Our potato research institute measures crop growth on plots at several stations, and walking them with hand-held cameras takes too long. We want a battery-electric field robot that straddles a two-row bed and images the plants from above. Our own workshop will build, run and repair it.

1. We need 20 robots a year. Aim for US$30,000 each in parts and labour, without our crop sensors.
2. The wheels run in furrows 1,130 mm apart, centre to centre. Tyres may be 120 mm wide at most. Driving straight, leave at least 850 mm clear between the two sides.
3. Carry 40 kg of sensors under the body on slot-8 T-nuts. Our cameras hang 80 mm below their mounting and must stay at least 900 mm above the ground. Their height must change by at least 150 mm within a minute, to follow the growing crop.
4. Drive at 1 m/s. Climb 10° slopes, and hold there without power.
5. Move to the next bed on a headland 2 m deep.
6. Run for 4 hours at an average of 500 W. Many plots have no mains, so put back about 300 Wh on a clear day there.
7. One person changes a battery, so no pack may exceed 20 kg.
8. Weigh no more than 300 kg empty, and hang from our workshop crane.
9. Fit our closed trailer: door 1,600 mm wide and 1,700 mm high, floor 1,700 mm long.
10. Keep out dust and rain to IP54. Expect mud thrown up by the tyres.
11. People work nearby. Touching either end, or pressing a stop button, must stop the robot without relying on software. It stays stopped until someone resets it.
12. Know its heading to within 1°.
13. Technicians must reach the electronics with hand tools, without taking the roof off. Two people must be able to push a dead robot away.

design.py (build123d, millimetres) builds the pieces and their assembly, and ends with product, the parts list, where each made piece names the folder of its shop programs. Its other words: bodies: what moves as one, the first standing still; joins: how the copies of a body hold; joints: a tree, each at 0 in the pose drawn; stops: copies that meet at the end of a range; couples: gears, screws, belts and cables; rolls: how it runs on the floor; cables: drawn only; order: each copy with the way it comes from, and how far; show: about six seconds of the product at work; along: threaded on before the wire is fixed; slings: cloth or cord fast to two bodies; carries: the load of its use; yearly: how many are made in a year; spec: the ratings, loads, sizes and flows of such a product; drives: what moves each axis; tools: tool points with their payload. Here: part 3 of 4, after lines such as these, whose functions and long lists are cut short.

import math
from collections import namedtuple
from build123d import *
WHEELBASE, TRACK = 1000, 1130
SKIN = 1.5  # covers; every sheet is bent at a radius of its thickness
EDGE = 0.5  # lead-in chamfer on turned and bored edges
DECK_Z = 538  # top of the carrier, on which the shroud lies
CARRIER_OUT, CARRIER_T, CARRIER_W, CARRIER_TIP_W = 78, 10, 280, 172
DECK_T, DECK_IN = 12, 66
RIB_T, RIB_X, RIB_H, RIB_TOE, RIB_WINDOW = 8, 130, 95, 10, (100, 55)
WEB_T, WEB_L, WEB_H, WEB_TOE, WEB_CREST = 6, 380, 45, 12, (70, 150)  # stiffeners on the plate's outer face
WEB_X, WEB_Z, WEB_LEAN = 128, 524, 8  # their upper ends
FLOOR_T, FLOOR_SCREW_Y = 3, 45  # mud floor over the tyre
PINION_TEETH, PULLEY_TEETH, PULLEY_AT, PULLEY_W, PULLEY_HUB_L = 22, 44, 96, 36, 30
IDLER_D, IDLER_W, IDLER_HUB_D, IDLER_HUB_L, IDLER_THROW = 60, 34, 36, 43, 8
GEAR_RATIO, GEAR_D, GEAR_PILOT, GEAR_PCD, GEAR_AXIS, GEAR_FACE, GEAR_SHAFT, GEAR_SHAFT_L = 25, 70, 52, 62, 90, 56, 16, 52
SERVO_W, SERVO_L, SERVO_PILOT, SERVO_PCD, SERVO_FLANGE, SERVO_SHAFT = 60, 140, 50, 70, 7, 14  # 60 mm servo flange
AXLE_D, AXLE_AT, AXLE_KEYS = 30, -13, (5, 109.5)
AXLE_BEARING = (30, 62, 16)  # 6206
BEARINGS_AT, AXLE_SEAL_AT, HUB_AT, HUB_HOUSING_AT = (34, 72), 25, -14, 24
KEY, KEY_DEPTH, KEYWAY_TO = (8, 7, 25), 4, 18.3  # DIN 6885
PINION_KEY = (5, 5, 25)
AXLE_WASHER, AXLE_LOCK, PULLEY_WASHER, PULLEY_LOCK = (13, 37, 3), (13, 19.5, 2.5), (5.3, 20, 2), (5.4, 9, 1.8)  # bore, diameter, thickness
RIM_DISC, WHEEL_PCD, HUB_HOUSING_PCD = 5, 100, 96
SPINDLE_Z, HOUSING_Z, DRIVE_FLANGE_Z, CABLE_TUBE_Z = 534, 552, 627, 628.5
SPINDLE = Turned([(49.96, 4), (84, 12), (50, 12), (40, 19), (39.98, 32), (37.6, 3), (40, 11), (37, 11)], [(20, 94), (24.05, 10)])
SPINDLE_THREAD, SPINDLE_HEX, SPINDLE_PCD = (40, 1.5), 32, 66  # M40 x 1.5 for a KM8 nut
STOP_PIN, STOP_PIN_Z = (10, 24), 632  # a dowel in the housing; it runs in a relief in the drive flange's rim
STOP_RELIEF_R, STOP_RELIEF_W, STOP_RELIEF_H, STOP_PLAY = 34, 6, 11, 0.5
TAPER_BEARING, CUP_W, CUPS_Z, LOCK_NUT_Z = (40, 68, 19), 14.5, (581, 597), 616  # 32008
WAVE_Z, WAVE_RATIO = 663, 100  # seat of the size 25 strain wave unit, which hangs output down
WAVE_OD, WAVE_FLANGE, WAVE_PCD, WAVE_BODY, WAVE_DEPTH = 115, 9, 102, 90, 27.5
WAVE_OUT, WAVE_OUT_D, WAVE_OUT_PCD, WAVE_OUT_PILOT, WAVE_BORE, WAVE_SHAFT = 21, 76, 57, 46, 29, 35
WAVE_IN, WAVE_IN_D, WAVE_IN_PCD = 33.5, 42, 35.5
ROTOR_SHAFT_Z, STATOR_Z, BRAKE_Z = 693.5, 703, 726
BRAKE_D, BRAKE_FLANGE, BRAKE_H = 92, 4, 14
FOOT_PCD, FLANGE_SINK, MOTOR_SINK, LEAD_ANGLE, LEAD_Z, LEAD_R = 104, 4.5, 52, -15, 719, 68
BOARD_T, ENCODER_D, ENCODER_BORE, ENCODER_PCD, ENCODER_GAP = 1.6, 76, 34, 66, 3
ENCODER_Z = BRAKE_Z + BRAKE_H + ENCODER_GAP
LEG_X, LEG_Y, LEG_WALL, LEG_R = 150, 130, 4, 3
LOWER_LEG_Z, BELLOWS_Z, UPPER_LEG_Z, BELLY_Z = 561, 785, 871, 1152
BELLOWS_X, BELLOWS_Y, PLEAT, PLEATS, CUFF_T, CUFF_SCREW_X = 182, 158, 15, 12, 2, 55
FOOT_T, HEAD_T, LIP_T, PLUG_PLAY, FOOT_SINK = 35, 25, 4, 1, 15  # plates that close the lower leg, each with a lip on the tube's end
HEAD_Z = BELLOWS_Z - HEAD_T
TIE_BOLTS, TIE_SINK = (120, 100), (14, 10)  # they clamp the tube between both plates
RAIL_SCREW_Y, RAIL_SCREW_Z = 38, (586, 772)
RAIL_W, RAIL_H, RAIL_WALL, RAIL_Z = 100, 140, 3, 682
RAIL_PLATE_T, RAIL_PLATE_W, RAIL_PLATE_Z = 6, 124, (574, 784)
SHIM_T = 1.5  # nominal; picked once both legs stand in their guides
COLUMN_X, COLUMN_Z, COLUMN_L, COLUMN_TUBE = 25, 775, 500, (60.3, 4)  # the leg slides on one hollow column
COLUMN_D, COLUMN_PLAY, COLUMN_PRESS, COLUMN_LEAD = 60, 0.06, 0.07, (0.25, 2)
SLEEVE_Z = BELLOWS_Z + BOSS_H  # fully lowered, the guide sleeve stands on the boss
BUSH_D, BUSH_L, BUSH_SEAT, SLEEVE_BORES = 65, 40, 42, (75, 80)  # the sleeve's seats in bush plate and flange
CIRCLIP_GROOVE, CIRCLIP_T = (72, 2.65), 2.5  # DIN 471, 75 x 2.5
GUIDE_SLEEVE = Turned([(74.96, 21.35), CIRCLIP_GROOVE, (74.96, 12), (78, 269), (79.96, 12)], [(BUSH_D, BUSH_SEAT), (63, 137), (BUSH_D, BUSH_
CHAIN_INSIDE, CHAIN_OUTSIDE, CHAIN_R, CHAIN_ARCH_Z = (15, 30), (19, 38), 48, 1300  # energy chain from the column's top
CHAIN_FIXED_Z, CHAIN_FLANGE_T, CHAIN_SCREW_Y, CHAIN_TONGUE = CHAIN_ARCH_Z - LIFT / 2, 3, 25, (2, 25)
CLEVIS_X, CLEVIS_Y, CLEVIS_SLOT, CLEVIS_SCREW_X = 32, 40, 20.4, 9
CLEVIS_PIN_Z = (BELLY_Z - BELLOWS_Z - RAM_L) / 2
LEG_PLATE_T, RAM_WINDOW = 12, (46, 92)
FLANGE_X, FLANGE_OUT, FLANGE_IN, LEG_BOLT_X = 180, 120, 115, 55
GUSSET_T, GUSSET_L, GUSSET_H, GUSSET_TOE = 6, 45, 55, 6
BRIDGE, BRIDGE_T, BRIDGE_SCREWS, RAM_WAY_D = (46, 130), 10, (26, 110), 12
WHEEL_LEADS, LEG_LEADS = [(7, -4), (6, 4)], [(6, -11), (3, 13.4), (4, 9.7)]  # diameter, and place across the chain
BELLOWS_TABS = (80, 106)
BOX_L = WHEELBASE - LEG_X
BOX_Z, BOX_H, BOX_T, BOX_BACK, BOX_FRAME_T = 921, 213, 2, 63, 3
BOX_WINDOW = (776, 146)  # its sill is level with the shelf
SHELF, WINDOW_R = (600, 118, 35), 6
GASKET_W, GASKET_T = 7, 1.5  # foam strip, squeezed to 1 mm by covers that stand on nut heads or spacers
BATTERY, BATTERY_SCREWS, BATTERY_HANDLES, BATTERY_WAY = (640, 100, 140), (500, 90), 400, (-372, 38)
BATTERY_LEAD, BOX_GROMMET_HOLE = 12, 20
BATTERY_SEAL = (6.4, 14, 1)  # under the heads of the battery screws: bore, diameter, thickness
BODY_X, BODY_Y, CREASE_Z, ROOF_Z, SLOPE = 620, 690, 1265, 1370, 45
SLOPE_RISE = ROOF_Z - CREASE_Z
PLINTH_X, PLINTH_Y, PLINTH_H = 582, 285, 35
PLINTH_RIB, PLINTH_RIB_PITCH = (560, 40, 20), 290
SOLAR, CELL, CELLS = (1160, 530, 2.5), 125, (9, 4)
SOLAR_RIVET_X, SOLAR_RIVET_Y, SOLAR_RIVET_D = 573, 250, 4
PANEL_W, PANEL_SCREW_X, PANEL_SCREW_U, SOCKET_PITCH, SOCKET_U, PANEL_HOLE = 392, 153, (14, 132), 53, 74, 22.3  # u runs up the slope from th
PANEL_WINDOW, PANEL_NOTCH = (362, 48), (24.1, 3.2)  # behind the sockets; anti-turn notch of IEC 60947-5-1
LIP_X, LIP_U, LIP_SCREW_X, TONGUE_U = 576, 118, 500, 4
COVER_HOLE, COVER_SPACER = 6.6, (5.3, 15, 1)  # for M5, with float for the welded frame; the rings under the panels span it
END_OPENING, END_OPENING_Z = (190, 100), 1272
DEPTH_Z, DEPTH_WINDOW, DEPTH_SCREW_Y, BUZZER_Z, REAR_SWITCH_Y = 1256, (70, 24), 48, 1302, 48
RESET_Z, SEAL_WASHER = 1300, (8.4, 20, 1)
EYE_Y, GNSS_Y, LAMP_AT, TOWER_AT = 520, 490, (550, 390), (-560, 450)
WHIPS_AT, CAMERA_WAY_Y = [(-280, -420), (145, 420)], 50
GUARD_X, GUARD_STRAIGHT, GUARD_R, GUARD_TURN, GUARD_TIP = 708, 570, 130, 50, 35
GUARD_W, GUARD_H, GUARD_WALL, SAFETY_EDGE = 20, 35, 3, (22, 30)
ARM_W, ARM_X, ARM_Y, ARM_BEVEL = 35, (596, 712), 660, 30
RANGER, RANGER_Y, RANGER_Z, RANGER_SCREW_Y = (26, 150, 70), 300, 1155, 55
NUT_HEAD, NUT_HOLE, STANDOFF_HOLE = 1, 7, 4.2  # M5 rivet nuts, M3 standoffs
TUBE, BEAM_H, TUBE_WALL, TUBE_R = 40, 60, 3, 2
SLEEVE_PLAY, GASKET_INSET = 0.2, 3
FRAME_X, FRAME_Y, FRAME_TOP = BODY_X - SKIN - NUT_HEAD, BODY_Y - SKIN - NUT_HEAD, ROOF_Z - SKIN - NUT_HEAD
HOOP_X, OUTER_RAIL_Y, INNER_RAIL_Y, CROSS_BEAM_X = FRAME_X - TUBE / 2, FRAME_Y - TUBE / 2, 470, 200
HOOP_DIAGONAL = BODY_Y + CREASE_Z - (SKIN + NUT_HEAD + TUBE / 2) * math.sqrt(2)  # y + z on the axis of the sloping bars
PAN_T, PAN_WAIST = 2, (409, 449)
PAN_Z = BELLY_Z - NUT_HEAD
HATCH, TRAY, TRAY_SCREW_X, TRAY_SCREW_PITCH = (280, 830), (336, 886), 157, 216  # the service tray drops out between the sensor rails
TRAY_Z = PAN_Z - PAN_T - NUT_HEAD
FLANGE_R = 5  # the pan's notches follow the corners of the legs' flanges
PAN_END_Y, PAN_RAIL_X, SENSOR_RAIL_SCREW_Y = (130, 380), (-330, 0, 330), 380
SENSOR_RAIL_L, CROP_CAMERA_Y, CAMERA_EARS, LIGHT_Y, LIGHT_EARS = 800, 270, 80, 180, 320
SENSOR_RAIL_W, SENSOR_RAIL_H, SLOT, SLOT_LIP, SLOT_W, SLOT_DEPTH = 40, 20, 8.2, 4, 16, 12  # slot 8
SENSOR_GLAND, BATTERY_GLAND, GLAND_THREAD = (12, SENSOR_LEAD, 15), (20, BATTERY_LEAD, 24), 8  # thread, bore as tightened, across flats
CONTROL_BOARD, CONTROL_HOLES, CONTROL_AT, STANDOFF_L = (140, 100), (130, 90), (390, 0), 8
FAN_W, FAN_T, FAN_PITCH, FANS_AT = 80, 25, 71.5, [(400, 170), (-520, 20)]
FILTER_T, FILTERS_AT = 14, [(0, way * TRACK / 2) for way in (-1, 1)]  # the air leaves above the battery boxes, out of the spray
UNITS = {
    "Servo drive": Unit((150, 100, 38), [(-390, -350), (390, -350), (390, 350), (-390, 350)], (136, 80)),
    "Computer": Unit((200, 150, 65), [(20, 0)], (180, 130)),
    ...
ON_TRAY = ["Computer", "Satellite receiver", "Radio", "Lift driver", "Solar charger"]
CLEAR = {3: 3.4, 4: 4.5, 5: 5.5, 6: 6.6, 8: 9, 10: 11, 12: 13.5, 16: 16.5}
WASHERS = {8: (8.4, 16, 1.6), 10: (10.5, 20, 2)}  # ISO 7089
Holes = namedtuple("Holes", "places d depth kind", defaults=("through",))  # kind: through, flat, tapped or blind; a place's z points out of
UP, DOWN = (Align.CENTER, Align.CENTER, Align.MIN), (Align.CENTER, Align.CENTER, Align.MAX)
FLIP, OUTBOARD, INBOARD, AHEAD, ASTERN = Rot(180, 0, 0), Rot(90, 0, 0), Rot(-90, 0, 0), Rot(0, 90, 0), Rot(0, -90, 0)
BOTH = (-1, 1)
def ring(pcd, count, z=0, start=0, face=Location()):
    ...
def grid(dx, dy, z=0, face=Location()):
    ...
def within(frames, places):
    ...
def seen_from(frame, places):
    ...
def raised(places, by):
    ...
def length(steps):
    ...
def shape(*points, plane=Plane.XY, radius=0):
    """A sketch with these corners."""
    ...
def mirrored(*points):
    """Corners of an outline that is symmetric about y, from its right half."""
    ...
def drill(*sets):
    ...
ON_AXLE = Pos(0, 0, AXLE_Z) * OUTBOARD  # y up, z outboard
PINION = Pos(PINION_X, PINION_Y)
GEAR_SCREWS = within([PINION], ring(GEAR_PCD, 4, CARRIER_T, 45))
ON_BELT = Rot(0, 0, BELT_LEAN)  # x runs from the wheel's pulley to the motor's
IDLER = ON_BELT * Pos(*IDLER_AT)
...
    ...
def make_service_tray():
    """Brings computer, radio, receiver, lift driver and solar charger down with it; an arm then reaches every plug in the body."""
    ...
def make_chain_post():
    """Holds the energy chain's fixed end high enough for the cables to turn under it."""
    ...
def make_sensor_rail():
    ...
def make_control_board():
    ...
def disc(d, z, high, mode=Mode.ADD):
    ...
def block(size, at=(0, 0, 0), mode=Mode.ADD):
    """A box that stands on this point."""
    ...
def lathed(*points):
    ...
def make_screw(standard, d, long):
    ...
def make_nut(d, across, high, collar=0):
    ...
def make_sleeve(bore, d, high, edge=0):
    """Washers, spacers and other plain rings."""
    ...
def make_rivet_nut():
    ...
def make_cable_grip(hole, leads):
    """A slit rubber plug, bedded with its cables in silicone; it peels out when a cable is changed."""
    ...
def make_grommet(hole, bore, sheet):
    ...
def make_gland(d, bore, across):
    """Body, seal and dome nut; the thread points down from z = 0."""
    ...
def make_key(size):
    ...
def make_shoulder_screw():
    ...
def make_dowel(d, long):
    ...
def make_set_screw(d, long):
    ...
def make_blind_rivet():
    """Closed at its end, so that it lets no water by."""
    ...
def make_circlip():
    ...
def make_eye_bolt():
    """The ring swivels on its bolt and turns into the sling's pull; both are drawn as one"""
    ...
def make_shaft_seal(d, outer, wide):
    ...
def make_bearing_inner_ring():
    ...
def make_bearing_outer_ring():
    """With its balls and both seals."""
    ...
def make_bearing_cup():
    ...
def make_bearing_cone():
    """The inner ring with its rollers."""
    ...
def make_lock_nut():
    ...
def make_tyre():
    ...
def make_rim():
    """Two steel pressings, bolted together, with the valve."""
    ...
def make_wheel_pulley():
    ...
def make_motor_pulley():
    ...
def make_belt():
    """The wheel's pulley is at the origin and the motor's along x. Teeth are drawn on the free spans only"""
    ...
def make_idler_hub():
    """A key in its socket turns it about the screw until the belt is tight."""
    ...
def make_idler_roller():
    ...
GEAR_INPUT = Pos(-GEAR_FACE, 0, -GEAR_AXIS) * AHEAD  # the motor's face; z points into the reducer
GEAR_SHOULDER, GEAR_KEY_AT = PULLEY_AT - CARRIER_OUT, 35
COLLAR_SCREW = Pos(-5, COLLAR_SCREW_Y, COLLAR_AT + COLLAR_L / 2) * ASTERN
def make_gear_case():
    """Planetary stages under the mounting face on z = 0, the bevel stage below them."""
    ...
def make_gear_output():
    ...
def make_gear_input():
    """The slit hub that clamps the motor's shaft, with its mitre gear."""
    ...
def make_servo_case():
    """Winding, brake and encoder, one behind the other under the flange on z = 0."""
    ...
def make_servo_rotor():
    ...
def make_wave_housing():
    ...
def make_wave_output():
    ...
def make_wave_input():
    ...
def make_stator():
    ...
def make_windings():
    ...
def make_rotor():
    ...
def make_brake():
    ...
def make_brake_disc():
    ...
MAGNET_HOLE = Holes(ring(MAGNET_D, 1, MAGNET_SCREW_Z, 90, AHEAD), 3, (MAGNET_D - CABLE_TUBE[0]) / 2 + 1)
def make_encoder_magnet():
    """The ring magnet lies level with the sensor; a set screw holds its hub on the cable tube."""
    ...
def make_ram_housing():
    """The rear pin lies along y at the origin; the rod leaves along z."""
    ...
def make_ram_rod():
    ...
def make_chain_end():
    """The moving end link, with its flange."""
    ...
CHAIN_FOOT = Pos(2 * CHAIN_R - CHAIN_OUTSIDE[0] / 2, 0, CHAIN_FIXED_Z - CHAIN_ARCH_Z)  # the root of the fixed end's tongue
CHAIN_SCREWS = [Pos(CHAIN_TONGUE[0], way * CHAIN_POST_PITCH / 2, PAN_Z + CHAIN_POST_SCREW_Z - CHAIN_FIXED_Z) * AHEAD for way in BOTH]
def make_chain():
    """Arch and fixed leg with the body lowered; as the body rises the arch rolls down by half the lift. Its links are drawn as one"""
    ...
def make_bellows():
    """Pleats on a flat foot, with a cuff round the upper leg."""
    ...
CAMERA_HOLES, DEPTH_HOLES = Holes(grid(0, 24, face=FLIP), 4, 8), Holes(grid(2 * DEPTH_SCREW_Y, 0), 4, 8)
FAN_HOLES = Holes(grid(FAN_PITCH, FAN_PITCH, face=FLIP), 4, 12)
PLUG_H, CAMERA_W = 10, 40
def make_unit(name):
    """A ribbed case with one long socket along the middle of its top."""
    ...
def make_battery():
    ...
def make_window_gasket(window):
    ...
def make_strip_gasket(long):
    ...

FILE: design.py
def hoop_outline(inset, foot):
    """The frame seen from the end, this far inside its outer faces; y is the height above the ground."""
    half, top, diagonal = FRAME_Y - inset, FRAME_TOP - inset, HOOP_DIAGONAL + (TUBE / 2 - inset) * math.sqrt(2)
    return shape(*mirrored((half, BELLY_Z + foot), (half, diagonal - half), (diagonal - top, top)))


def make_end_gasket():
    """Foam strip round the frame's end face."""
    with BuildPart() as gasket:
        with BuildSketch():
            add(hoop_outline(GASKET_INSET, GASKET_INSET))
            add(hoop_outline(GASKET_INSET + GASKET_W, GASKET_INSET + GASKET_W), mode=Mode.SUBTRACT)
        extrude(amount=GASKET_T)
    return gasket.part


def make_hoop_gasket():
    """Foam strip up the posts and over the hoop, under side covers and roof, with short lengths that meet the strips along the sides."""
    shoulder = BODY_Y - SLOPE_RISE
    with BuildSketch() as band:
        add(hoop_outline(-GASKET_T, GASKET_INSET))
        add(hoop_outline(0, 0), mode=Mode.SUBTRACT)
    with BuildSketch() as spurs:
        with Locations(*[(way * shoulder, ROOF_Z) for way in BOTH]):
            Rectangle(24, 24)
        with Locations((0, BELLY_Z + GASKET_INSET + GASKET_W / 2)):
            Rectangle(2 * BODY_Y, GASKET_W)
        add(band.sketch, mode=Mode.INTERSECT)
    with BuildPart() as gasket:
        extrude(band.sketch, amount=GASKET_W, dir=(0, 0, -1))
        extrude(spurs.sketch, amount=FRAME_X - GASKET_INSET - LIP_X, dir=(0, 0, -1))
    return gasket.part


def make_flange_gasket():
    """Foam strip round the corner of a leg's flange, against the edge of the belly pan."""
    def outline(proud):
        return shape(*mirrored((FLANGE_X / 2 + proud, -FLANGE_OUT - proud), (FLANGE_X / 2 + proud, FLANGE_IN + proud)), radius=FLANGE_R + proud)

    with BuildPart() as gasket:
        with BuildSketch():
            add(outline(GASKET_T))
            add(outline(0), mode=Mode.SUBTRACT)
            with Locations((FLANGE_R - FLANGE_X / 2, FLANGE_R - FLANGE_OUT)):
                Rectangle(2 * FLANGE_X, 2 * FLANGE_X, align=(Align.MIN, Align.MIN), mode=Mode.INTERSECT)
        extrude(amount=GASKET_W)
    return gasket.part


def make_exit_filter():
    with BuildPart() as vent:
        block((FAN_W, FAN_W, FILTER_T))
        disc(FAN_W - 4, 3, FILTER_T, Mode.SUBTRACT)  # above the filter mat
        drill(FAN_HOLES)
    return vent.part


def make_fan():
    with BuildPart() as fan:
        block((FAN_W, FAN_W, FAN_T))
        disc(FAN_W - 4, 3, FAN_T, Mode.SUBTRACT)  # above the filter mat
        disc(35, 3, FAN_T - 4)
        with Locations(*[Rot(0, 0, k * 360 / 7) * Pos(26, 0, 14) * Rot(35, 0, 0) for k in range(7)]):
            Box(20, 16, 1.2)
        drill(FAN_HOLES)
    return fan.part


def make_solar_sheet():
    with BuildPart() as sheet:
        block(SOLAR)
        with Locations(SOLAR_WAY):
            Cylinder(12, 12, align=DOWN)  # junction box
        drill(Holes(raised(SOLAR_RIVETS, SOLAR[2]), CLEAR[SOLAR_RIVET_D], SOLAR[2]))
    return sheet.part


def make_solar_cells():
    with BuildPart() as cells:
        with BuildSketch(Plane.XY.offset(SOLAR[2])):
            with GridLocations(CELL, CELL, *CELLS):
                Rectangle(CELL - 4, CELL - 4)
            with GridLocations(CELL, CELL, CELLS[0] + 1, CELLS[1] + 1):
                Rectangle(16, 16, rotation=45, mode=Mode.SUBTRACT)
        extrude(amount=0.4)
    return cells.part


def make_antenna_base():
    return lathed((0, -14), (8, -14), (8, 0), (49, 0), (52, 4), (52, 9), (0, 9))


def make_antenna_dome():
    with BuildPart() as dome:
        with BuildSketch(Plane.XZ):
            with BuildLine():
                Polyline((0, 24), (0, 9), (52, 9), (52, 12))
                TangentArc((0, 24), (52, 12), tangent=(1, 0))
            make_face()
        revolve(axis=Axis.Z)
    return dome.part


def make_whip():
    return lathed((0, -10), (3, -10), (3, 0), (4.5, 0), (4.5, 8), (6, 10), (6, 35), (5, 40), (4.8, 118), (3, 121), (0, 121))


def make_tower():
    tiers = [point for z in (100, 126, 152) for point in ((21, z), (20, z + 1), (21, z + 2))]
    return lathed((0, -14), (8, -14), (8, 0), (20, 0), (20, 6), (12, 14), (8, 16), (8, 62), (19, 68), (21, 74), *tiers, (21, 179), (18, 182), (0, 182))


LAMP_AXIS = Pos(0, 0, 42) * AHEAD


def make_lamp_body():
    with BuildPart() as lamp:
        revolve(shape((0, -28), (16, -28), (27, -20), (33, -6), (33, 14), (35, 14), (35, 26), (29, 26), (29, 22), (0, 22), plane=Plane(LAMP_AXIS * OUTBOARD)), Axis(LAMP_AXIS))
        block((24, 76, 4))
        for way in BOTH:  # the stirrup, with its pivots
            block((24, 3, 52), (0, way * 36.5, 0))
        with Locations(Pos(0, 0, 42) * OUTBOARD):
            Cylinder(6, 84)
        disc(8, -14, 14)
    return lamp.part


def make_lamp_lens():
    with BuildPart() as lens:
        with Locations(LAMP_AXIS * Pos(0, 0, 22)):
            Cylinder(29, 3, align=UP)
    return lens.part


def make_camera_body():
    """It lies on z = 0 and looks along x."""
    with BuildPart() as body:
        block((32, CAMERA_W, CAMERA_W), (-4, 0, 0))
        with Locations(Pos(-20, 0, 24) * ASTERN):
            Cylinder(5, 12, align=UP)  # plug
        with Locations(Pos(12, 0, CAMERA_W / 2) * AHEAD):
            Cylinder(14, 20, align=UP)
        with Locations(Pos(32, 0, CAMERA_W / 2) * AHEAD):
            Cylinder(11, 2, align=DOWN, mode=Mode.SUBTRACT)
        drill(CAMERA_HOLES)
    return body.part


def make_camera_front():
    with BuildPart() as front:
        block((9, CAMERA_W, CAMERA_W), (16.5, 0, 0))
        with Locations(Pos(12, 0, CAMERA_W / 2) * AHEAD):
            Cylinder(14, 9, align=UP, mode=Mode.SUBTRACT)
    return front.part


def make_depth_camera():
    with BuildPart() as camera:
        block((2 * DEPTH_SCREW_Y + 14, 30, 28), (0, 0, -28))
        with BuildSketch():
            SlotOverall(DEPTH_WINDOW[0] - 1, DEPTH_WINDOW[1] - 1)
        extrude(amount=SKIN + 1)
        drill(DEPTH_HOLES)
    return camera.part


def hung_unit(size, ears):
    """A case under the sensor rail, on z = 0, with an ear at each end."""
    block(size, (0, 0, -size[2]))
    block((ears + 14, 24, 4), (0, 0, -4))
    drill(Holes(grid(ears, 0), CLEAR[5], 4))


def make_crop_camera():
    with BuildPart() as camera:
        hung_unit((60, 60, 50), CAMERA_EARS)
        disc(40, -80, 30)
        disc(34, -80, 3, Mode.SUBTRACT)
    return camera.part


def make_light_bar():
    with BuildPart() as light:
        hung_unit((LIGHT_EARS - 20, 40, 28), LIGHT_EARS)
        block((LIGHT_EARS - 40, 28, 2), (0, 0, -28), Mode.SUBTRACT)
    return light.part


def make_ranger():
    """Two ultrasonic heads that look ahead under the guard."""
    with BuildPart() as ranger:
        Box(*RANGER)
        fillet(ranger.edges().filter_by(Axis.X), 8)
        with Locations(*[Pos(RANGER[0] / 2, way * 35, -21) * AHEAD for way in BOTH]):
            Cylinder(10, 5, align=UP)
        drill(Holes([Pos(RANGER[0] / 2, way * RANGER_SCREW_Y, BELLY_Z + GUARD_H / 2 - RANGER_Z) * AHEAD for way in BOTH], CLEAR[5], RANGER[0]))
    return ranger.part


def make_safety_edge():
    deep, high = SAFETY_EDGE
    with BuildPart() as edge:
        extrude(guard_band(GUARD_W / 2, GUARD_W / 2 + deep), amount=high / 2, both=True)
        nose = [e for e in edge.edges() if abs(abs(e.center().Z) - high / 2) < 0.01 and edge_offset(e.position_at(0.5)) > GUARD_W / 2 + deep - 0.1]
        fillet(nose, 10)
    return edge.part


def edge_offset(point):
    """How far a point lies outside the guard's centre line."""
    at = Vector(point.X, abs(point.Y))
    on_tip = (GUARD_END.inverse() * Pos(at)).position
    if at.Y <= GUARD_STRAIGHT:
        return at.X - GUARD_X
    return on_tip.X if on_tip.Y > -GUARD_TIP else (at - Vector(GUARD_X - GUARD_R, GUARD_STRAIGHT)).length - GUARD_R


def make_tube_plug():
    with BuildPart() as plug:
        block((GUARD_W, GUARD_H, 4))
        block((GUARD_W - 2 * GUARD_WALL, GUARD_H - 2 * GUARD_WALL, 12), (0, 0, -12))
    return plug.part


def panel_body(deep, lug=False):
    """The M22 barrel of a panel fitting, behind the panel's face on z = 0. What is turned by hand has a lug for the hole's notch."""
    disc(22, -14, 14)
    disc(19, -deep, deep)
    if lug:
        block((PANEL_NOTCH[1] - 0.4, 3, SKIN - 0.2), (0, 11, 0.2 - SKIN))


def make_socket():
    """A sealed socket under its screw cap, whose strap hangs down the slope."""
    with BuildPart() as socket:
        panel_body(24)
        disc(28, 0, 3)
        disc(26, 3, 15)
        chamfer(socket.edges().group_by(Axis.Z)[-1], 2)
        block((10, 14, 13), (0, -18, 0))
    return socket.part


def make_button():
    with BuildPart() as button:
        panel_body(30)
        disc(25, 0, 2.2)
        disc(17, 0, 3)
    return button.part


def make_buzzer():
    with BuildPart() as buzzer:
        panel_body(30)
        disc(29, 0, 6)
        disc(6, 3, 3, Mode.SUBTRACT)
    return buzzer.part


def make_stop_button():
    with BuildPart() as stop:
        panel_body(47, lug=True)
        revolve(shape((0, 0), (14.75, 0), (14.75, 11), (10, 11), (10, 20), (20, 22), (20, 33), (14, 38), (0, 39), plane=Plane.XZ), Axis.Z)
    return stop.part


def make_isolator():
    with BuildPart() as isolator:
        panel_body(50, lug=True)
        disc(44, 0, 12)
        block((10, 50, 20), (0, 0, 12))
    return isolator.part


# ================================================================ where every copy stands
CORNER_NAMES = ["rear right", "front right", "front left", "rear left"]

CORNERS = within(SIDES, [Pos(way * WHEELBASE / 2, -TRACK / 2) for way in BOTH])
SIDE_FRAMES = within(SIDES, [Pos(0, -TRACK / 2)])
RAIL_WAYS = [1, -1, 1, -1]  # the side of each lower leg that the rail meets
LEGS = [corner * Rot(0, 0, 90 - 90 * way) for corner, way in zip(CORNERS, RAIL_WAYS)]
ENCODER = Rot(0, 0, 180)  # brings the encoder's plug under the column
QUADRANTS = [Location(), Pos(-2 * HOOP_X, 0)]  # from the front end of the right side to its rear end
GEAR = ON_AXLE * PINION * Pos(0, 0, CARRIER_OUT)
SERVO = GEAR * GEAR_INPUT
WAVE = Pos(0, 0, WAVE_Z) * FLIP
RAM_PIN = RAM * Pos(0, 0, BELLY_Z - CLEVIS_PIN_Z) * FLIP
CLEVISES = [RAM * Pos(0, 0, BELLOWS_Z), RAM * Pos(0, 0, BELLY_Z) * Rot(0, 180, 0)]
CAP, CHAIN_END, CHAIN = (COLUMN * Pos(0, 0, z) for z in (CAP_Z, CAP_Z + CAP_L, CHAIN_ARCH_Z))
BOX_FACE = Pos(0, -BOX_FRONT) * OUTBOARD
ROOF, PLINTH, PAN = Pos(0, 0, ROOF_Z), Pos(0, 0, ROOF_Z + PLINTH_H - SKIN), Pos(0, 0, PAN_Z)
SLOPES, END_FACES = within(SIDES, [ON_SLOPE]), within(ENDS, [END_COVER_PLACE * Pos(0, 0, SKIN)])
SPACER_T = COVER_SPACER[2]
PANELS, END_PLATES = raised(SLOPES, SPACER_T + SKIN), raised(END_FACES, SPACER_T)  # outer faces of the panels, inner faces of the plates
PLATE_SEATS = within(ENDS, raised(END_PLATE_NUTS, NUT_HEAD + SKIN))
GUARDS = within(ENDS, [Pos(0, 0, BELLY_Z + GUARD_H / 2)])
SENSOR_RAILS = within(ENDS, [Pos(CROSS_BEAM_X, 0, SENSOR_RAIL_Z) * Rot(0, 0, 90)])
CAMERA = PLINTH * ON_PLINTH_FRONT


def cornered(*places):
    return within(CORNERS, places)


def legged(*places):
    return within(LEGS, places)


def handed(z, thick):
    """Places of a flat piece that is turned over for the second leg of a side."""
    return [corner * up(z + thick / 2) * Rot(0, 90 - 90 * way, 0) * up(-thick / 2) for corner, way in zip(CORNERS, RAIL_WAYS)]


def axled(*places):
    return within(CORNERS, within([ON_AXLE], places))


def up(z):
    return Pos(0, 0, z)


AXLE_ENDS = [up(HUB_AT) * FLIP, up(PULLEY_AT + PULLEY_HUB_L)]
PINION_END = GEAR * up(GEAR_SHOULDER + PULLEY_W - 1)
LEG_SEATS = [bolt * up(FLANGE_Z) * FLIP for bolt in LEG_BOLTS], raised(LEG_BOLTS, BELLY_Z + BEAM_H)  # of the bolts' heads, and of their nuts
EYE_SEATS = [eye * up(FRAME_TOP - TUBE) * FLIP for eye in EYES]


def rail_ends(stand_off):
    return within(SIDE_FRAMES, [Plane((way * (BOX_L / 2 - stand_off), 0, RAIL_Z), x_dir=(0, -way, 0), z_dir=(-way, 0, 0)).location for way in BOTH])


AT = {
    # wheels
    "Tyre": axled(up(0)), "Rim": axled(up(0)), "Wheel hub": axled(up(HUB_AT)), "Axle": axled(up(AXLE_AT)),
    "Wheel bolt": axled(*ring(WHEEL_PCD, 4, -RIM_DISC / 2, 45, FLIP)),
    "Axle key": axled(*[Pos(AXLE_D / 2 - KEY_DEPTH, 0, at) for at in AXLE_KEYS]),
    "Axle washer": axled(*AXLE_ENDS),
    "Axle lock washer": axled(*raised(AXLE_ENDS, AXLE_WASHER[2])), "Axle screw": axled(*raised(AXLE_ENDS, AXLE_WASHER[2] + AXLE_LOCK[2])),
    "Axle bearing inner ring": axled(*map(up, BEARINGS_AT)), "Axle bearing outer ring": axled(*map(up, BEARINGS_AT)),
    "Bearing spacer": axled(up(BEARINGS_AT[0] + AXLE_BEARING[2])), "Pulley spacer": axled(up(BEARINGS_AT[1] + AXLE_BEARING[2])),
    "Wheel pulley": axled(up(PULLEY_AT)), "Axle seal": axled(up(AXLE_SEAL_AT)), "Hub housing": axled(up(HUB_HOUSING_AT)),
    "Hub screw": axled(*ring(HUB_HOUSING_PCD, 6, CARRIER_OUT - HUB_FLANGE_T, face=FLIP)),
    "Belt": axled(up(PULLEY_AT + 2.5) * ON_BELT), "Idler hub": axled(IDLER * up(CARRIER_OUT + CARRIER_T)), "Idler roller": axled(IDLER * up(PULLEY_AT + 0.5)),
    "Idler screw": axled(IDLER_SCREW * up(CARRIER_OUT + CARRIER_T + IDLER_HUB_L)),
    "Motor pulley": cornered(GEAR * up(GEAR_SHOULDER)), "Pulley key": cornered(GEAR * Pos(GEAR_SHAFT / 2 - 3, 0, GEAR_KEY_AT)),
    "Pulley washer": cornered(PINION_END), "Pulley lock washer": cornered(PINION_END * up(PULLEY_WASHER[2])), "Pulley screw": cornered(PINION_END * up(PULLEY_WASHER[2] + PULLEY_LOCK[2])),
    "Wheel reducer case": cornered(GEAR), "Wheel reducer output": cornered(GEAR), "Wheel reducer input": cornered(SERVO),
    "Collar screw": cornered(SERVO * COLLAR_SCREW), "Reducer screw": axled(*raised(GEAR_SCREWS, CARRIER_OUT)),
    "Wheel motor case": cornered(SERVO), "Wheel motor rotor": cornered(SERVO),
    "Motor screw": cornered(*within([SERVO], ring(SERVO_PCD, 4, -SERVO_FLANGE, 45, FLIP))),
    # carriers
    "Carrier plate": axled(up(CARRIER_OUT)), "Carrier deck": cornered(up(DECK_Z - DECK_T)),
    "Carrier rib": cornered(*[Plane((way * RIB_X + RIB_T / 2, -CARRIER_OUT, DECK_Z - DECK_T), x_dir=(0, 1, 0), z_dir=(-1, 0, 0)).location for way in BOTH]),
    "Carrier web": cornered(*[Pos(way * WEB_X, -CARRIER_OUT - CARRIER_T, WEB_Z) * OUTBOARD * Rot(0, 0, -90 - way * WEB_LEAN) * OUTBOARD * up(-WEB_T / 2) for way in BOTH]),
    "Mud floor": cornered(up(FLOOR_Z - FLOOR_T)), "Floor screw": cornered(*within(FLOOR_SCREWS, [up(FLOOR_Z - FLOOR_T) * FLIP])),
    "Deck screw": cornered(*ring(SPINDLE_PCD, 6, DECK_Z - DECK_T, face=FLIP)),
    "Shroud": cornered(SHROUD_PLACE), "Shroud lid": cornered(LID_PLACE),
    "Shroud screw": cornered(*raised(LID_SCREWS, DECK_Z + 2 * SKIN), SHROUD_SCREW * up(DECK_Z + SKIN), SHROUD_FOOT_SCREW),
    # steering
    "Spindle": cornered(up(SPINDLE_Z)), "Steering housing": legged(up(HOUSING_Z)), "Spindle seal": cornered(up(HOUSING_Z + 0.5)),
    "Spindle bearing cup": cornered(up(CUPS_Z[0]) * FLIP, up(CUPS_Z[1])), "Spindle bearing cone": cornered(up(CUPS_Z[0]) * FLIP, up(CUPS_Z[1])),
    "Spindle nut": cornered(up(LOCK_NUT_Z)), "Drive flange": legged(up(DRIVE_FLANGE_Z)), "Cable tube": cornered(up(CABLE_TUBE_Z)),
    "Stop pin": legged(STOP_SIDE * Pos(STOP_RELIEF_R + STOP_PLAY, 0, STOP_PIN_Z) * AHEAD),
    "Flange screw": legged(*ring(WAVE_OUT_PCD, 12, DRIVE_FLANGE_Z + FLANGE_SINK, face=FLIP)),
    "Steering reducer housing": legged(WAVE), "Steering reducer output": legged(WAVE), "Steering reducer input": legged(WAVE),
    "Motor housing": legged(up(WAVE_Z)), "Housing screw": legged(*ring(WAVE_PCD, 12, BRAKE_Z - MOTOR_SINK)),
    "Rotor shaft": legged(up(ROTOR_SHAFT_Z)), "Rotor screw": legged(*ring(WAVE_IN_PCD, 6, ROTOR_SHAFT_Z + ROTOR_FLOOR)),
    "Steering stator": legged(up(STATOR_Z)), "Steering windings": legged(up(STATOR_Z)), "Steering rotor": legged(up(STATOR_Z)),
    "Steering brake": legged(ENCODER * up(BRAKE_Z)), "Steering brake disc": legged(up(BRAKE_Z)), "Brake screw": legged(*raised(BRAKE_SCREWS, BRAKE_Z + BRAKE_FLANGE)),
    "Encoder spacer": legged(*within([ENCODER], raised(ENCODER_SCREWS, BRAKE_Z + BRAKE_H))), "Encoder board": legged(ENCODER * up(ENCODER_Z)),
    "Encoder screw": legged(*within([ENCODER], raised(ENCODER_SCREWS, ENCODER_Z + BOARD_T))), "Encoder magnet": legged(ENCODER * up(ENCODER_Z + 1)),
    "Magnet screw": legged(*within([ENCODER * up(ENCODER_Z + 1)], MAGNET_HOLE.places)), "Wheel cable grip": cornered(up(SPINDLE_Z + 1) * Rot(0, 0, 90)),
    # lower side frames
    "Foot plate": legged(up(LOWER_LEG_Z)), "Foot screw": legged(*ring(FOOT_PCD, 6, LOWER_LEG_Z + FOOT_SINK, 30, FLIP)),
    "Lower leg": legged(LOWER_LEG_PLACE), "Head plate": legged(up(HEAD_Z)), "Tie bolt": legged(*grid(*TIE_BOLTS, BELLOWS_Z - TIE_SINK[1])),
    "Rail screw": legged(*[hole for z in RAIL_SCREW_Z for hole in rail_holes(LEG_X / 2 + SHIM_T + RAIL_PLATE_T, z)]),
    "Rail": within(SIDE_FRAMES, [up(RAIL_Z)]),
    "Rail plate": rail_ends(SHIM_T), "Rail shim": rail_ends(0),
    # lift
    "Column": legged(COLUMN * up(COLUMN_Z)), "Column cap": legged(CAP), "Cap screw": legged(*within([CAP], CAP_SCREWS)),
    "Guide sleeve": legged(COLUMN * up(SLEEVE_Z)), "Sleeve circlip": legged(COLUMN * up(BUSH_PLATE_Z - CIRCLIP_T)),
    "Guide bush": legged(COLUMN * up(SLEEVE_Z + BUSH_SEAT) * FLIP, COLUMN * up(SLEEVE_Z + length(GUIDE_SLEEVE.inside[:2]))),
    "Chain end": legged(CHAIN_END), "Chain": legged(CHAIN), "Chain post": legged(Pos(POST_X, 0, PAN_Z)),
    "Chain screw": legged(*within([CHAIN_END], grid(0, 2 * CHAIN_SCREW_Y, CHAIN_FLANGE_T)), *within([CHAIN * CHAIN_FOOT], CHAIN_SCREWS)),
    "Post screw": within(POST_SCREWS, [up(PAN_Z - PAN_T) * FLIP]),
    "Clevis": legged(*CLEVISES), "Clevis pin": legged(*within(CLEVISES, CLEVIS_HOLES[1].places)),
    "Clevis nut": legged(*within(CLEVISES, [Pos(0, -CLEVIS_Y / 2, CLEVIS_PIN_Z) * OUTBOARD])),
    "Clevis screw": legged(*within(CLEVISES, grid(2 * CLEVIS_SCREW_X, 0, -BRIDGE_T, FLIP))),
    "Actuator housing": legged(RAM_PIN), "Actuator rod": legged(RAM_PIN),
    "Bridge": legged(up(BELLY_Z)), "Bridge screw": legged(*raised(BRIDGE_FEET, BELLY_Z + BRIDGE_T)),
    "Bellows": cornered(up(BELLOWS_Z)), "Bellows screw": cornered(*grid(*BELLOWS_TABS, BELLOWS_Z + CUFF_T)),
    "Cuff screw": cornered(*within([up(BUSH_PLATE_Z)], raised(CUFF_SCREWS, CUFF_T))),
    # upper side frames
    "Upper leg": cornered(up((UPPER_LEG_Z + FLANGE_Z) / 2) * UPRIGHT), "Bush plate": handed(BUSH_PLATE_Z, LEG_PLATE_T), "Leg flange": handed(FLANGE_Z, LEG_PLATE_T),
    "Flange gasket": handed(BELLY_Z - GASKET_W, GASKET_W),
    "Leg gusset": cornered(Plane((-GUSSET_T / 2, -LEG_Y / 2, FLANGE_Z), x_dir=(0, -1, 0), z_dir=(1, 0, 0)).location),
    "Leg washer": cornered(*LEG_SEATS[0]) + cornered(*LEG_SEATS[1]),
    "Leg bolt": cornered(*raised(LEG_SEATS[0], WASHERS[10][2])), "Leg nut": cornered(*raised(LEG_SEATS[1], WASHERS[10][2])),
    "Battery box": within(SIDE_FRAMES, [Pos(0, BOX_BACK) * OUTBOARD]), "Box frame": within(SIDE_FRAMES, [BOX_FACE * up(-BOX_FRAME_T)]),
    "Box cover": within(SIDE_FRAMES, [BOX_FACE * up(NUT_HEAD)]), "Box nut": within(SIDE_FRAMES, within([BOX_FACE], BOX_SCREWS)),
    "Box screw": within(SIDE_FRAMES, within([BOX_FACE], raised(BOX_SCREWS, NUT_HEAD + SKIN))),
    "Battery": within(SIDE_FRAMES, [Pos(0, BATTERY_Y, BATTERY_Z)]), "Battery shelf": within(SIDE_FRAMES, [Pos(0, BOX_FRAME_T - BOX_FRONT + SHELF[1] / 2, SHELF_Z - BOX_T) * Rot(0, 0, 90)]),
    "Box gasket": within(SIDE_FRAMES, [BOX_FACE * Pos(0, BOX_WINDOW_Z)]),
    "Battery seal": within(SIDE_FRAMES, within([Pos(0, BOX_BACK, BATTERY_Z) * INBOARD], grid(*BATTERY_SCREWS))),
    "Battery screw": within(SIDE_FRAMES, within([Pos(0, BOX_BACK, BATTERY_Z) * INBOARD], grid(*BATTERY_SCREWS, BATTERY_SEAL[2]))),
    "Box grommet": within(SIDE_FRAMES, [Pos(*BATTERY_WAY, BOX_Z + BOX_H - BOX_T)]),
    # top frame
    **{name: within(SIDES, [MEMBERS[name].place]) for name in ("Outer rail", "Inner rail", "End beam", "Cross beam", "Hoop top")},
    "Hoop post": within(SIDES, within(QUADRANTS, [MEMBERS["Hoop post"].place])),
    "Hoop slope": within(SIDES, [MEMBERS["Hoop slope"].place, Pos(-2 * HOOP_X, 0) * MEMBERS["Hoop slope"].place * Rot(0, 180, 0)]),
    "Guard arm": within(ENDS, within([Location(), Pos(0, 2 * ARM_Y)], [MEMBERS["Guard arm"].place])),
    "Rail sleeve": cornered(*raised(LEG_BOLTS, BELLY_Z)), "Eye sleeve": raised(EYES, FRAME_TOP - TUBE),
    "Guard sleeve": within(GUARDS, raised(GUARD_BOLTS, -GUARD_H)) + within(GUARDS, raised(GUARD_BOLTS, -GUARD_H - ARM_W)),  # in the guards, then in their arms
    # guards
    "Guard tube": GUARDS, "Safety edge": GUARDS, "Guard nut": within(GUARDS, RANGER_NUTS),
    "Guard plug": within(GUARDS, [flip * GUARD_END * INBOARD for flip in (Location(), FLIP)]),
    "Guard bolt": within(GUARDS, GUARD_BOLTS), "Guard bolt nut": within(GUARDS, [bolt * up(-GUARD_H - ARM_W) * FLIP for bolt in GUARD_BOLTS]),
    "Range sensor": within(ENDS, [Pos(GUARD_X - GUARD_W / 2 - NUT_HEAD - RANGER[0] / 2, way * RANGER_Y, RANGER_Z) for way in BOTH]),
    "Range sensor screw": within(GUARDS, raised(RANGER_NUTS, NUT_HEAD + RANGER[0])),
    # covers
    "Side cover": within(SIDES, [SIDE_COVER_PLACE]), "Side screw": within(SIDES, SIDE_SCREWS),
    "End cover": within(ENDS, [END_COVER_PLACE]), "End screw": within(ENDS, END_SCREWS),
    "Front plate": END_PLATES[:1], "Rear plate": END_PLATES[1:], "Plate screw": raised(PLATE_SEATS, SPACER_T + SKIN),
    "Socket panel": raised(PANELS[:1], -SKIN), "Stop panel": raised(PANELS[1:], -SKIN),
    "Roof": [ROOF * up(-SKIN)], "Plinth": [PLINTH], "Roof nut": ROOF_NUTS, "Lip screw": within(SIDES, LIP_SCREWS), "Panel screw": within(PANELS, PANEL_SCREWS),
    "Plinth rib": [PLINTH * Pos(k * PLINTH_RIB_PITCH, 0, -SKIN) * Rot(0, 0, 90) for k in (-1, 0, 1)],
    "Roof screw": ROOF_SCREWS, "Hoop gasket": within(ENDS, [END_COVER_PLACE * up(-NUT_HEAD - GASKET_INSET)]),
    "Skirt gasket": within(SIDES, [Pos(0, -FRAME_Y, BELLY_Z + GASKET_INSET + GASKET_W / 2) * OUTBOARD]),
    "Side gasket": within(SLOPES, [Pos(0, LIP_ROOT_U - GASKET_W / 2, -LIP_DEPTH)]), "End gasket": within(ENDS, [END_COVER_PLACE * up(-NUT_HEAD)]),
    "Panel gasket": within(SLOPES, [Pos(0, SOCKET_U)]), "Plate gasket": within(END_FACES, [Pos(0, END_OPENING_Z)]), "Cover spacer": within(SLOPES, PANEL_SCREWS) + PLATE_SEATS,
    # fittings
    "Solar sheet": [PLINTH * up(SKIN)], "Solar cells": [PLINTH * up(SKIN)], "Solar rivet": within([PLINTH], raised(SOLAR_RIVETS, SKIN + SOLAR[2])),
    "Sealing washer": raised(EYES, FRAME_TOP) + within([ROOF], EYES + LAMPS),  # under the roof, then on it
    "Lifting eye": [ROOF * eye * up(SEAL_WASHER[2]) * Rot(0, 0, 60 if eye.position.X > 0 else 0) for eye in EYES], "Eye washer": EYE_SEATS, "Eye nut": raised(EYE_SEATS, WASHERS[8][2]),
    "Antenna base": within([ROOF], GNSS), "Antenna dome": within([ROOF], GNSS), "Signal tower": [ROOF * Pos(*TOWER_AT)],
    "Stud nut": [ROOF * at * up(-SKIN) * FLIP for at in (*GNSS, Pos(*TOWER_AT))],
    "Whip aerial": within([ROOF], WHIPS), "Aerial nut": [ROOF * at * up(-SKIN) * FLIP for at in WHIPS],
    "Lamp body": within([ROOF], raised(LAMPS, SEAL_WASHER[2])), "Lamp lens": within([ROOF], raised(LAMPS, SEAL_WASHER[2])), "Lamp nut": [ROOF * at * up(-SKIN) * FLIP for at in LAMPS],
    "Camera body": [CAMERA], "Camera front": [CAMERA], "Camera screw": [CAMERA * screw * up(-SKIN) * FLIP for screw in CAMERA_SCREWS],
    "Camera gland": [CAMERA * Pos(0, CAMERA_WAY_Y)], "Camera gland nut": [CAMERA * Pos(0, CAMERA_WAY_Y, -SKIN) * FLIP],
    "Charge socket": within(PANELS[:1], SOCKETS[:1]), "Data socket": within(PANELS[:1], SOCKETS[1:3] + SOCKETS[4:]), "Power button": within(PANELS[:1], SOCKETS[3:4]),
    "Stop button": [PANELS[1] * SOCKETS[3], END_PLATES[1] * Pos(-REAR_SWITCH_Y, END_OPENING_Z, SKIN)],
    "Reset button": [END_PLATES[1] * Pos(0, RESET_Z, SKIN)], "Isolator": [END_PLATES[1] * Pos(REAR_SWITCH_Y, END_OPENING_Z, SKIN)], "Buzzer": [END_PLATES[0] * Pos(0, BUZZER_Z, SKIN)],
    "Depth camera": [END_PLATES[0] * Pos(0, DEPTH_Z)], "Depth camera screw": within(END_PLATES[:1], raised(DEPTH_SCREWS, SKIN)),
    # belly
    "Belly pan": [PAN * up(-PAN_T)], "Pan screw": raised(PAN_NUTS, NUT_HEAD + PAN_T),
    "Sensor gland": raised(SENSOR_GLANDS, PAN_Z), "Sensor gland nut": within(SENSOR_GLANDS, [up(PAN_Z - PAN_T) * FLIP]),
    "Battery gland": raised(BATTERY_GLANDS, PAN_Z), "Battery gland nut": within(BATTERY_GLANDS, [up(PAN_Z - PAN_T) * FLIP]),
    "Pan end gasket": within(ENDS, [Pos(FRAME_X - TUBE + GASKET_INSET + GASKET_W / 2, 0, PAN_Z) * Rot(0, 0, 90)]),
    "Pan side gasket": within(SIDES, [Pos(0, TUBE - FRAME_Y - GASKET_INSET - GASKET_W / 2, PAN_Z)]),
    "Service tray": [up(TRAY_Z - PAN_T)], "Tray gasket": [up(TRAY_Z)], "Tray nut": within(TRAY_SCREWS, [up(PAN_Z - PAN_T) * FLIP]), "Tray screw": within(TRAY_SCREWS, [up(TRAY_Z - PAN_T) * FLIP]),
    **{name: [Pos(*at, TRAY_Z if name in ON_TRAY else PAN_Z) for at in unit.at] for name, unit in UNITS.items()},
    "Unit screw": within(PAN_UNIT_SCREWS, [up(PAN_Z - PAN_T) * FLIP]) + within(TRAY_UNIT_SCREWS, [up(TRAY_Z - PAN_T) * FLIP]),
    "Fan": [PAN * Pos(*at) for at in FANS_AT], "Exit filter": [PAN * Pos(*at) for at in FILTERS_AT], "Fan screw": within(FAN_SCREWS, [up(PAN_Z - PAN_T) * FLIP]),
    "Standoff": raised(STANDOFFS, PAN_Z - PAN_T), "Control board": [Pos(*CONTROL_AT, PAN_Z - PAN_T + STANDOFF_L)],
    "Board screw": raised(STANDOFFS, PAN_Z - PAN_T + STANDOFF_L + BOARD_T),
    "Sensor rail": SENSOR_RAILS, "Sensor rail screw": within(SENSOR_RAILS, grid(2 * SENSOR_RAIL_SCREW_Y, 0, SLOT_DEPTH, FLIP)),
    "Crop camera": within(SENSOR_RAILS[:1], grid(2 * CROP_CAMERA_Y, 0)), "Light bar": within(SENSOR_RAILS[1:], grid(2 * LIGHT_Y, 0)),
}
EARS = within(AT["Crop camera"], grid(CAMERA_EARS, 0)) + within(AT["Light bar"], grid(LIGHT_EARS, 0))
AT["Slot nut"], AT["Sensor screw"] = raised(EARS, SLOT_LIP), [ear * up(-4) * FLIP for ear in EARS]
PANEL_FITTINGS = ["Charge socket", "Data socket", "Power button", "Stop button", "Reset button", "Isolator", "Buzzer"]
AT["Panel nut"] = [place * up(-SKIN) * FLIP for name in PANEL_FITTINGS for place in AT[name]]
FRAME_NUTS = [(f"{name}-{k + 1}", place * nut) for name, member in MEMBERS.items() for k, place in enumerate(AT[name]) for nut in seen_from(member.place, member.nuts)]
AT["Frame nut"] = [place for _, place in FRAME_NUTS]

# Screws in tapped metal are set with medium threadlocker.
SCREWS = {
    "Wheel bolt": ("ISO4017", 12, 25), "Axle screw": ("ISO4017", 12, 25), "Hub screw": ("ISO4762", 6, 20), "Pulley screw": ("ISO7380", 5, 12),
    "Reducer screw": ("ISO4762", 5, 20), "Idler screw": ("ISO4762", 8, 55), "Floor screw": ("ISO7380", 4, 12), "Motor screw": ("ISO4762", 5, 16), "Collar screw": ("ISO4762", 4, 12), "Deck screw": ("ISO4762", 8, 20), "Shroud screw": ("ISO7380", 5, 12),
    "Flange screw": ("ISO4762", 4, 16), "Housing screw": ("ISO4762", 4, 30), "Rotor screw": ("ISO4762", 3, 8), "Brake screw": ("ISO4762", 4, 12),
    "Encoder screw": ("ISO4762", 3, 8), "Foot screw": ("ISO4762", 6, 30), "Tie bolt": ("ISO4762", 8, 200), "Rail screw": ("ISO4762", 8, 25),
    "Cap screw": ("ISO7380", 5, 8), "Clevis screw": ("ISO4762", 6, 20), "Bridge screw": ("ISO4762", 6, 20), "Chain screw": ("ISO7380", 4, 10), "Post screw": ("ISO7380", 4, 10),
    "Bellows screw": ("ISO7380", 4, 10), "Cuff screw": ("ISO7380", 4, 8), "Leg bolt": ("ISO4017", 10, 90), "Box screw": ("ISO7380", 5, 16),
    "Battery screw": ("ISO7380", 6, 12), "Guard bolt": ("ISO4762", 6, 80), "Range sensor screw": ("ISO4762", 5, 40), "Side screw": ("ISO7380", 5, 16),
    "End screw": ("ISO7380", 5, 16), "Plate screw": ("ISO7380", 5, 16), "Lip screw": ("ISO7380", 5, 16), "Panel screw": ("ISO7380", 5, 16), "Camera screw": ("ISO7380", 4, 8),
    "Depth camera screw": ("ISO7380", 4, 8), "Pan screw": ("ISO7380", 5, 16), "Unit screw": ("ISO7380", 4, 8), "Board screw": ("ISO4762", 3, 6),
    "Sensor rail screw": ("ISO4762", 5, 25), "Sensor screw": ("ISO4762", 5, 12), "Fan screw": ("ISO7380", 4, 12), "Roof screw": ("ISO7380", 5, 16), "Tray screw": ("ISO7380", 5, 16),
}


def copies(name, piece=None):
    piece = piece or make_screw(*SCREWS[name])
    return [place * piece for place in AT[name]]


if __name__ == "__main__":
    assembly = Compound(children=[
        *copies("Tyre", make_tyre()),  # Tyre
        *copies("Rim", make_rim()),  # Rim
        *copies("Wheel hub", make_wheel_hub()),  # Wheel hub
        *copies("Axle", make_axle()),  # Axle
        *copies("Wheel bolt"),  # Wheel bolt
        *copies("Axle key", make_key(KEY)),  # Axle key
        *copies("Axle washer", make_sleeve(*AXLE_WASHER)),  # Axle washer
        *copies("Axle lock washer", make_sleeve(*AXLE_LOCK)),  # Axle lock washer
        *copies("Axle screw"),  # Axle screw
        *copies("Axle bearing inner ring", make_bearing_inner_ring()),  # Axle bearing inner ring
        *copies("Axle bearing outer ring", make_bearing_outer_ring()),  # Axle bearing outer ring
        *copies("Bearing spacer", make_bearing_spacer()),  # Bearing spacer
        *copies("Pulley spacer", make_pulley_spacer()),  # Pulley spacer
        *copies("Wheel pulley", make_wheel_pulley()),  # Wheel pulley
        *copies("Axle seal", make_shaft_seal(40, 62, 7)),  # Axle seal
        *copies("Hub housing", make_hub_housing()),  # Hub housing
        *copies("Hub screw"),  # Hub screw
        *copies("Belt", make_belt()),  # Belt
        *copies("Idler hub", make_idler_hub()),  # Idler hub
        *copies("Idler roller", make_idler_roller()),  # Idler roller
        *copies("Idler screw"),  # Idler screw
        *copies("Motor pulley", make_motor_pulley()),  # Motor pulley

        *copies("Pulley key", make_key(PINION_KEY)),  # Pulley key
        *copies("Pulley washer", make_sleeve(*PULLEY_WASHER)),  # Pulley washer
        *copies("Pulley lock washer", make_sleeve(*PULLEY_LOCK)),  # Pulley lock washer
        *copies("Pulley screw"),  # Pulley screw
        *copies("Wheel reducer case", make_gear_case()),  # Wheel reducer case
        *copies("Wheel reducer output", make_gear_output()),  # Wheel reducer output
        *copies("Wheel reducer input", make_gear_input()),  # Wheel reducer input
        *copies("Collar screw"),  # Collar screw
        *copies("Reducer screw"),  # Reducer screw
        *copies("Wheel motor case", make_servo_case()),  # Wheel motor case
        *copies("Wheel motor rotor", make_servo_rotor()),  # Wheel motor rotor
        *copies("Motor screw"),  # Motor screw
        *copies("Carrier plate", make_carrier_plate()),  # Carrier plate
        *copies("Carrier deck", make_carrier_deck()),  # Carrier deck
        *copies("Carrier rib", make_carrier_rib()),  # Carrier rib
        *copies("Carrier web", make_carrier_web()),  # Carrier web
        *copies("Mud floor", make_mud_floor()),  # Mud floor
        *copies("Floor screw"),  # Floor screw
        *copies("Deck screw"),  # Deck screw
        *copies("Shroud", make_shroud()),  # Shroud
        *copies("Shroud lid", make_shroud_lid()),  # Shroud lid
        *copies("Shroud screw"),  # Shroud screw
        *copies("Spindle", make_spindle()),  # Spindle
        *copies("Steering housing", make_steering_housing()),  # Steering housing
        *copies("Spindle seal", make_shaft_seal(50, 72, 8)),  # Spindle seal
        *copies("Spindle bearing cup", make_bearing_cup()),  # Spindle bearing cup
        *copies("Spindle bearing cone", make_bearing_cone()),  # Spindle bearing cone
        *copies("Spindle nut", make_lock_nut()),  # Spindle nut
        *copies("Drive flange", make_drive_flange()),  # Drive flange
        *copies("Stop pin", make_dowel(*STOP_PIN)),  # Stop pin
        *copies("Cable tube", make_cable_tube()),  # Cable tube
        *copies("Flange screw"),  # Flange screw
        *copies("Steering reducer housing", make_wave_housing()),  # Steering reducer housing
        *copies("Steering reducer output", make_wave_output()),  # Steering reducer output
        *copies("Steering reducer input", make_wave_input()),  # Steering reducer input
        *copies("Motor housing", make_motor_housing()),  # Motor housing
        *copies("Housing screw"),  # Housing screw
        *copies("Rotor shaft", make_rotor_shaft()),  # Rotor shaft
        *copies("Rotor screw"),  # Rotor screw
        *copies("Steering stator", make_stator()),  # Steering stator
        *copies("Steering windings", make_windings()),  # Steering windings
        *copies("Steering rotor", make_rotor()),  # Steering rotor
        *copies("Steering brake", make_brake()),  # Steering brake
        *copies("Steering brake disc", make_brake_disc()),  # Steering brake disc
        *copies("Brake screw"),  # Brake screw
        *copies("Encoder spacer", make_sleeve(3.2, 6, ENCODER_GAP)),  # Encoder spacer
        *copies("Encoder board", make_encoder_board()),  # Encoder board
        *copies("Encoder screw"),  # Encoder screw
        *copies("Encoder magnet", make_encoder_magnet()),  # Encoder magnet
        *copies("Magnet screw", make_set_screw(3, 4)),  # Magnet screw
        *copies("Wheel cable grip", make_cable_grip(SPINDLE.inside[0][0], WHEEL_LEADS)),  # Wheel cable grip
        *copies("Foot plate", make_foot_plate()),  # Foot plate
        *copies("Foot screw"),  # Foot screw
        *copies("Lower leg", make_lower_leg()),  # Lower leg
        *copies("Head plate", make_head_plate()),  # Head plate
        *copies("Tie bolt"),  # Tie bolt
        *copies("Rail screw"),  # Rail screw
        *copies("Rail", make_rail()),  # Rail
        *copies("Rail plate", make_rail_plate()),  # Rail plate
        *copies("Rail shim", make_rail_shim()),  # Rail shim
        *copies("Column", make_column()),  # Column
        *copies("Column cap", make_column_cap()),  # Column cap
        *copies("Cap screw"),  # Cap screw
        *copies("Clevis", make_clevis()),  # Clevis
        *copies("Clevis pin", make_shoulder_screw()),  # Clevis pin
        *copies("Clevis nut", make_nut(6, 10, 5.2, 1.8)),  # Clevis nut
        *copies("Clevis screw"),  # Clevis screw
        *copies("Actuator housing", make_ram_housing()),  # Actuator housing
        *copies("Actuator rod", make_ram_rod()),  # Actuator rod
        *copies("Bridge", make_bridge()),  # Bridge
        *copies("Bridge screw"),  # Bridge screw
        *copies("Guide sleeve", make_guide_sleeve()),  # Guide sleeve
        *copies("Sleeve circlip", make_circlip()),  # Sleeve circlip
        *copies("Guide bush", make_sleeve(COLUMN_D, BUSH_D, BUSH_L, EDGE)),  # Guide bush
        *copies("Chain end", make_chain_end()),  # Chain end
        *copies("Chain", make_chain()),  # Chain
        *copies("Chain post", make_chain_post()),  # Chain post
        *copies("Chain screw"),  # Chain screw
        *copies("Post screw"),  # Post screw
        *copies("Bellows", make_bellows()),  # Bellows
        *copies("Bellows screw"),  # Bellows screw
        *copies("Cuff screw"),  # Cuff screw
        *copies("Upper leg", make_upper_leg()),  # Upper leg
        *copies("Bush plate", make_bush_plate()),  # Bush plate
        *copies("Leg flange", make_leg_flange()),  # Leg flange
        *copies("Flange gasket", make_flange_gasket()),  # Flange gasket
        *copies("Leg gusset", make_leg_gusset()),  # Leg gusset
        *copies("Leg washer", make_sleeve(*WASHERS[10])),  # Leg washer
        *copies("Leg bolt"),  # Leg bolt
        *copies("Leg nut", make_nut(10, 16, 8.4, 3)),  # Leg nut
        *copies("Battery box", make_battery_box()),  # Battery box
        *copies("Box frame", make_box_frame()),  # Box frame
        *copies("Box cover", make_box_cover()),  # Box cover
        *copies("Box nut", make_rivet_nut()),  # Box nut
        *copies("Box screw"),  # Box screw
        *copies("Battery", make_battery()),  # Battery
        *copies("Battery shelf", make_battery_shelf()),  # Battery shelf
        *copies("Box gasket", make_window_gasket(BOX_WINDOW)),  # Box gasket
        *copies("Battery seal", make_sleeve(*BATTERY_SEAL)),  # Battery seal
        *copies("Battery screw"),  # Battery screw
        *copies("Box grommet", make_grommet(BOX_GROMMET_HOLE, BATTERY_LEAD, BOX_T)),  # Box grommet
        *copies("Outer rail", make_outer_rail()),  # Outer rail
        *copies("Inner rail", make_inner_rail()),  # Inner rail
        *copies("End beam", make_end_beam()),  # End beam
        *copies("Cross beam", make_cross_beam()),  # Cross beam
        *copies("Hoop top", make_hoop_top()),  # Hoop top
        *copies("Hoop post", make_hoop_post()),  # Hoop post
        *copies("Hoop slope", make_hoop_slope()),  # Hoop slope
        *copies("Guard arm", make_guard_arm()),  # Guard arm
        *copies("Rail sleeve", make_rail_sleeve()),  # Rail sleeve
        *copies("Eye sleeve", make_eye_sleeve()),  # Eye sleeve
        *copies("Guard sleeve", make_guard_sleeve()),  # Guard sleeve
        *copies("Guard tube", make_guard_tube()),  # Guard tube
        *copies("Safety edge", make_safety_edge()),  # Safety edge
        *copies("Guard nut", make_rivet_nut()),  # Guard nut
        *copies("Guard plug", make_tube_plug()),  # Guard plug
        *copies("Guard bolt"),  # Guard bolt
        *copies("Guard bolt nut", make_nut(6, 10, 5.2, 1.8)),  # Guard bolt nut
        *copies("Range sensor", make_ranger()),  # Range sensor
        *copies("Range sensor screw"),  # Range sensor screw
        *copies("Side cover", make_side_cover()),  # Side cover
        *copies("Side screw"),  # Side screw
        *copies("End cover", make_end_cover()),  # End cover
        *copies("End screw"),  # End screw
        *copies("Front plate", make_front_plate()),  # Front plate
        *copies("Rear plate", make_rear_plate()),  # Rear plate
        *copies("Plate screw"),  # Plate screw
        *copies("Socket panel", make_socket_panel()),  # Socket panel
        *copies("Stop panel", make_stop_panel()),  # Stop panel
        *copies("Roof", make_roof()),  # Roof
        *copies("Plinth", make_plinth()),  # Plinth
        *copies("Roof nut", make_rivet_nut()),  # Roof nut
        *copies("Lip screw"),  # Lip screw
        *copies("Panel screw"),  # Panel screw
        *copies("Plinth rib", make_plinth_rib()),  # Plinth rib
        *copies("Roof screw"),  # Roof screw
        *copies("Hoop gasket", make_hoop_gasket()),  # Hoop gasket
        *copies("Side gasket", make_strip_gasket(2 * LIP_X)),  # Side gasket
        *copies("Skirt gasket", make_strip_gasket(2 * LIP_X)),  # Skirt gasket
        *copies("End gasket", make_end_gasket()),  # End gasket
        *copies("Panel gasket", make_window_gasket(PANEL_WINDOW)),  # Panel gasket
        *copies("Plate gasket", make_window_gasket(END_OPENING)),  # Plate gasket
        *copies("Cover spacer", make_sleeve(*COVER_SPACER)),  # Cover spacer
        *copies("Solar sheet", make_solar_sheet()),  # Solar sheet
        *copies("Solar cells", make_solar_cells()),  # Solar cells
        *copies("Solar rivet", make_blind_rivet()),  # Solar rivet
        *copies("Sealing washer", make_sleeve(*SEAL_WASHER)),  # Sealing washer
        *copies("Lifting eye", make_eye_bolt()),  # Lifting eye
        *copies("Eye washer", make_sleeve(*WASHERS[8])),  # Eye washer
        *copies("Eye nut", make_nut(8, 13, 6.8, 2.4)),  # Eye nut
        *copies("Antenna base", make_antenna_base()),  # Antenna base
        *copies("Antenna dome", make_antenna_dome()),  # Antenna dome
        *copies("Signal tower", make_tower()),  # Signal tower
        *copies("Stud nut", make_nut(16, 22, 5)),  # Stud nut
        *copies("Whip aerial", make_whip()),  # Whip aerial
        *copies("Aerial nut", make_nut(6, 10, 3.2)),  # Aerial nut
        *copies("Lamp body", make_lamp_body()),  # Lamp body
        *copies("Lamp lens", make_lamp_lens()),  # Lamp lens
        *copies("Lamp nut", make_nut(8, 13, 6.8, 2.4)),  # Lamp nut
        *copies("Camera body", make_camera_body()),  # Camera body
        *copies("Camera front", make_camera_front()),  # Camera front
        *copies("Camera screw"),  # Camera screw
        *copies("Camera gland", make_gland(*SENSOR_GLAND)),  # Camera gland
        *copies("Camera gland nut", make_nut(SENSOR_GLAND[0], 18, 5)),  # Camera gland nut
        *copies("Charge socket", make_socket()),  # Charge socket
        *copies("Data socket", make_socket()),  # Data socket
        *copies("Power button", make_button()),  # Power button
        *copies("Stop button", make_stop_button()),  # Stop button
        *copies("Reset button", make_button()),  # Reset button
        *copies("Isolator", make_isolator()),  # Isolator
        *copies("Buzzer", make_buzzer()),  # Buzzer
        *copies("Depth camera", make_depth_camera()),  # Depth camera
        *copies("Depth camera screw"),  # Depth camera screw
        *copies("Belly pan", make_belly_pan()),  # Belly pan
        *copies("Pan screw"),  # Pan screw
        *copies("Pan end gasket", make_strip_gasket(2 * (INNER_RAIL_Y - TUBE / 2 - GASKET_T))),  # Pan end gasket
        *copies("Pan side gasket", make_strip_gasket(WHEELBASE - FLANGE_X - 2 * GASKET_T)),  # Pan side gasket
        *copies("Service tray", make_service_tray()),  # Service tray
        *copies("Tray gasket", make_window_gasket(HATCH)),  # Tray gasket
        *copies("Tray nut", make_rivet_nut()),  # Tray nut
        *copies("Tray screw"),  # Tray screw
        *copies("Sensor gland", make_gland(*SENSOR_GLAND)),  # Sensor gland
        *copies("Sensor gland nut", make_nut(SENSOR_GLAND[0], 18, 5)),  # Sensor gland nut
        *copies("Battery gland", make_gland(*BATTERY_GLAND)),  # Battery gland
        *copies("Battery gland nut", make_nut(BATTERY_GLAND[0], 26, 5)),  # Battery gland nut
        *copies("Servo drive", make_unit("Servo drive")),  # Servo drive
        *copies("Computer", make_unit("Computer")),  # Computer
        *copies("Satellite receiver", make_unit("Satellite receiver")),  # Satellite receiver
        *copies("Radio", make_unit("Radio")),  # Radio
        *copies("Lift driver", make_unit("Lift driver")),  # Lift driver
        *copies("Solar charger", make_unit("Solar charger")),  # Solar charger
        *copies("Converter", make_unit("Converter")),  # Converter
        *copies("Contactor", make_unit("Contactor")),  # Contactor
        *copies("Fuse", make_unit("Fuse")),  # Fuse
        *copies("Bus bar", make_unit("Bus bar")),  # Bus bar
        *copies("Drive bus", make_unit("Drive bus")),  # Drive bus
        *copies("Fuse block", make_unit("Fuse block")),  # Fuse block
        *copies("Safety relay", make_unit("Safety relay")),  # Safety relay
        *copies("Fan", make_fan()),  # Fan
        *copies("Exit filter", make_exit_filter()),  # Exit filter
        *copies("Unit screw"),  # Unit screw
        *copies("Fan screw"),  # Fan screw
        *copies("Standoff", make_sleeve(3, STANDOFF_HOLE, STANDOFF_L)),  # Standoff
        *copies("Control board", make_control_board()),  # Control board
        *copies("Board screw"),  # Board screw
        *copies("Sensor rail", make_sensor_rail()),  # Sensor rail
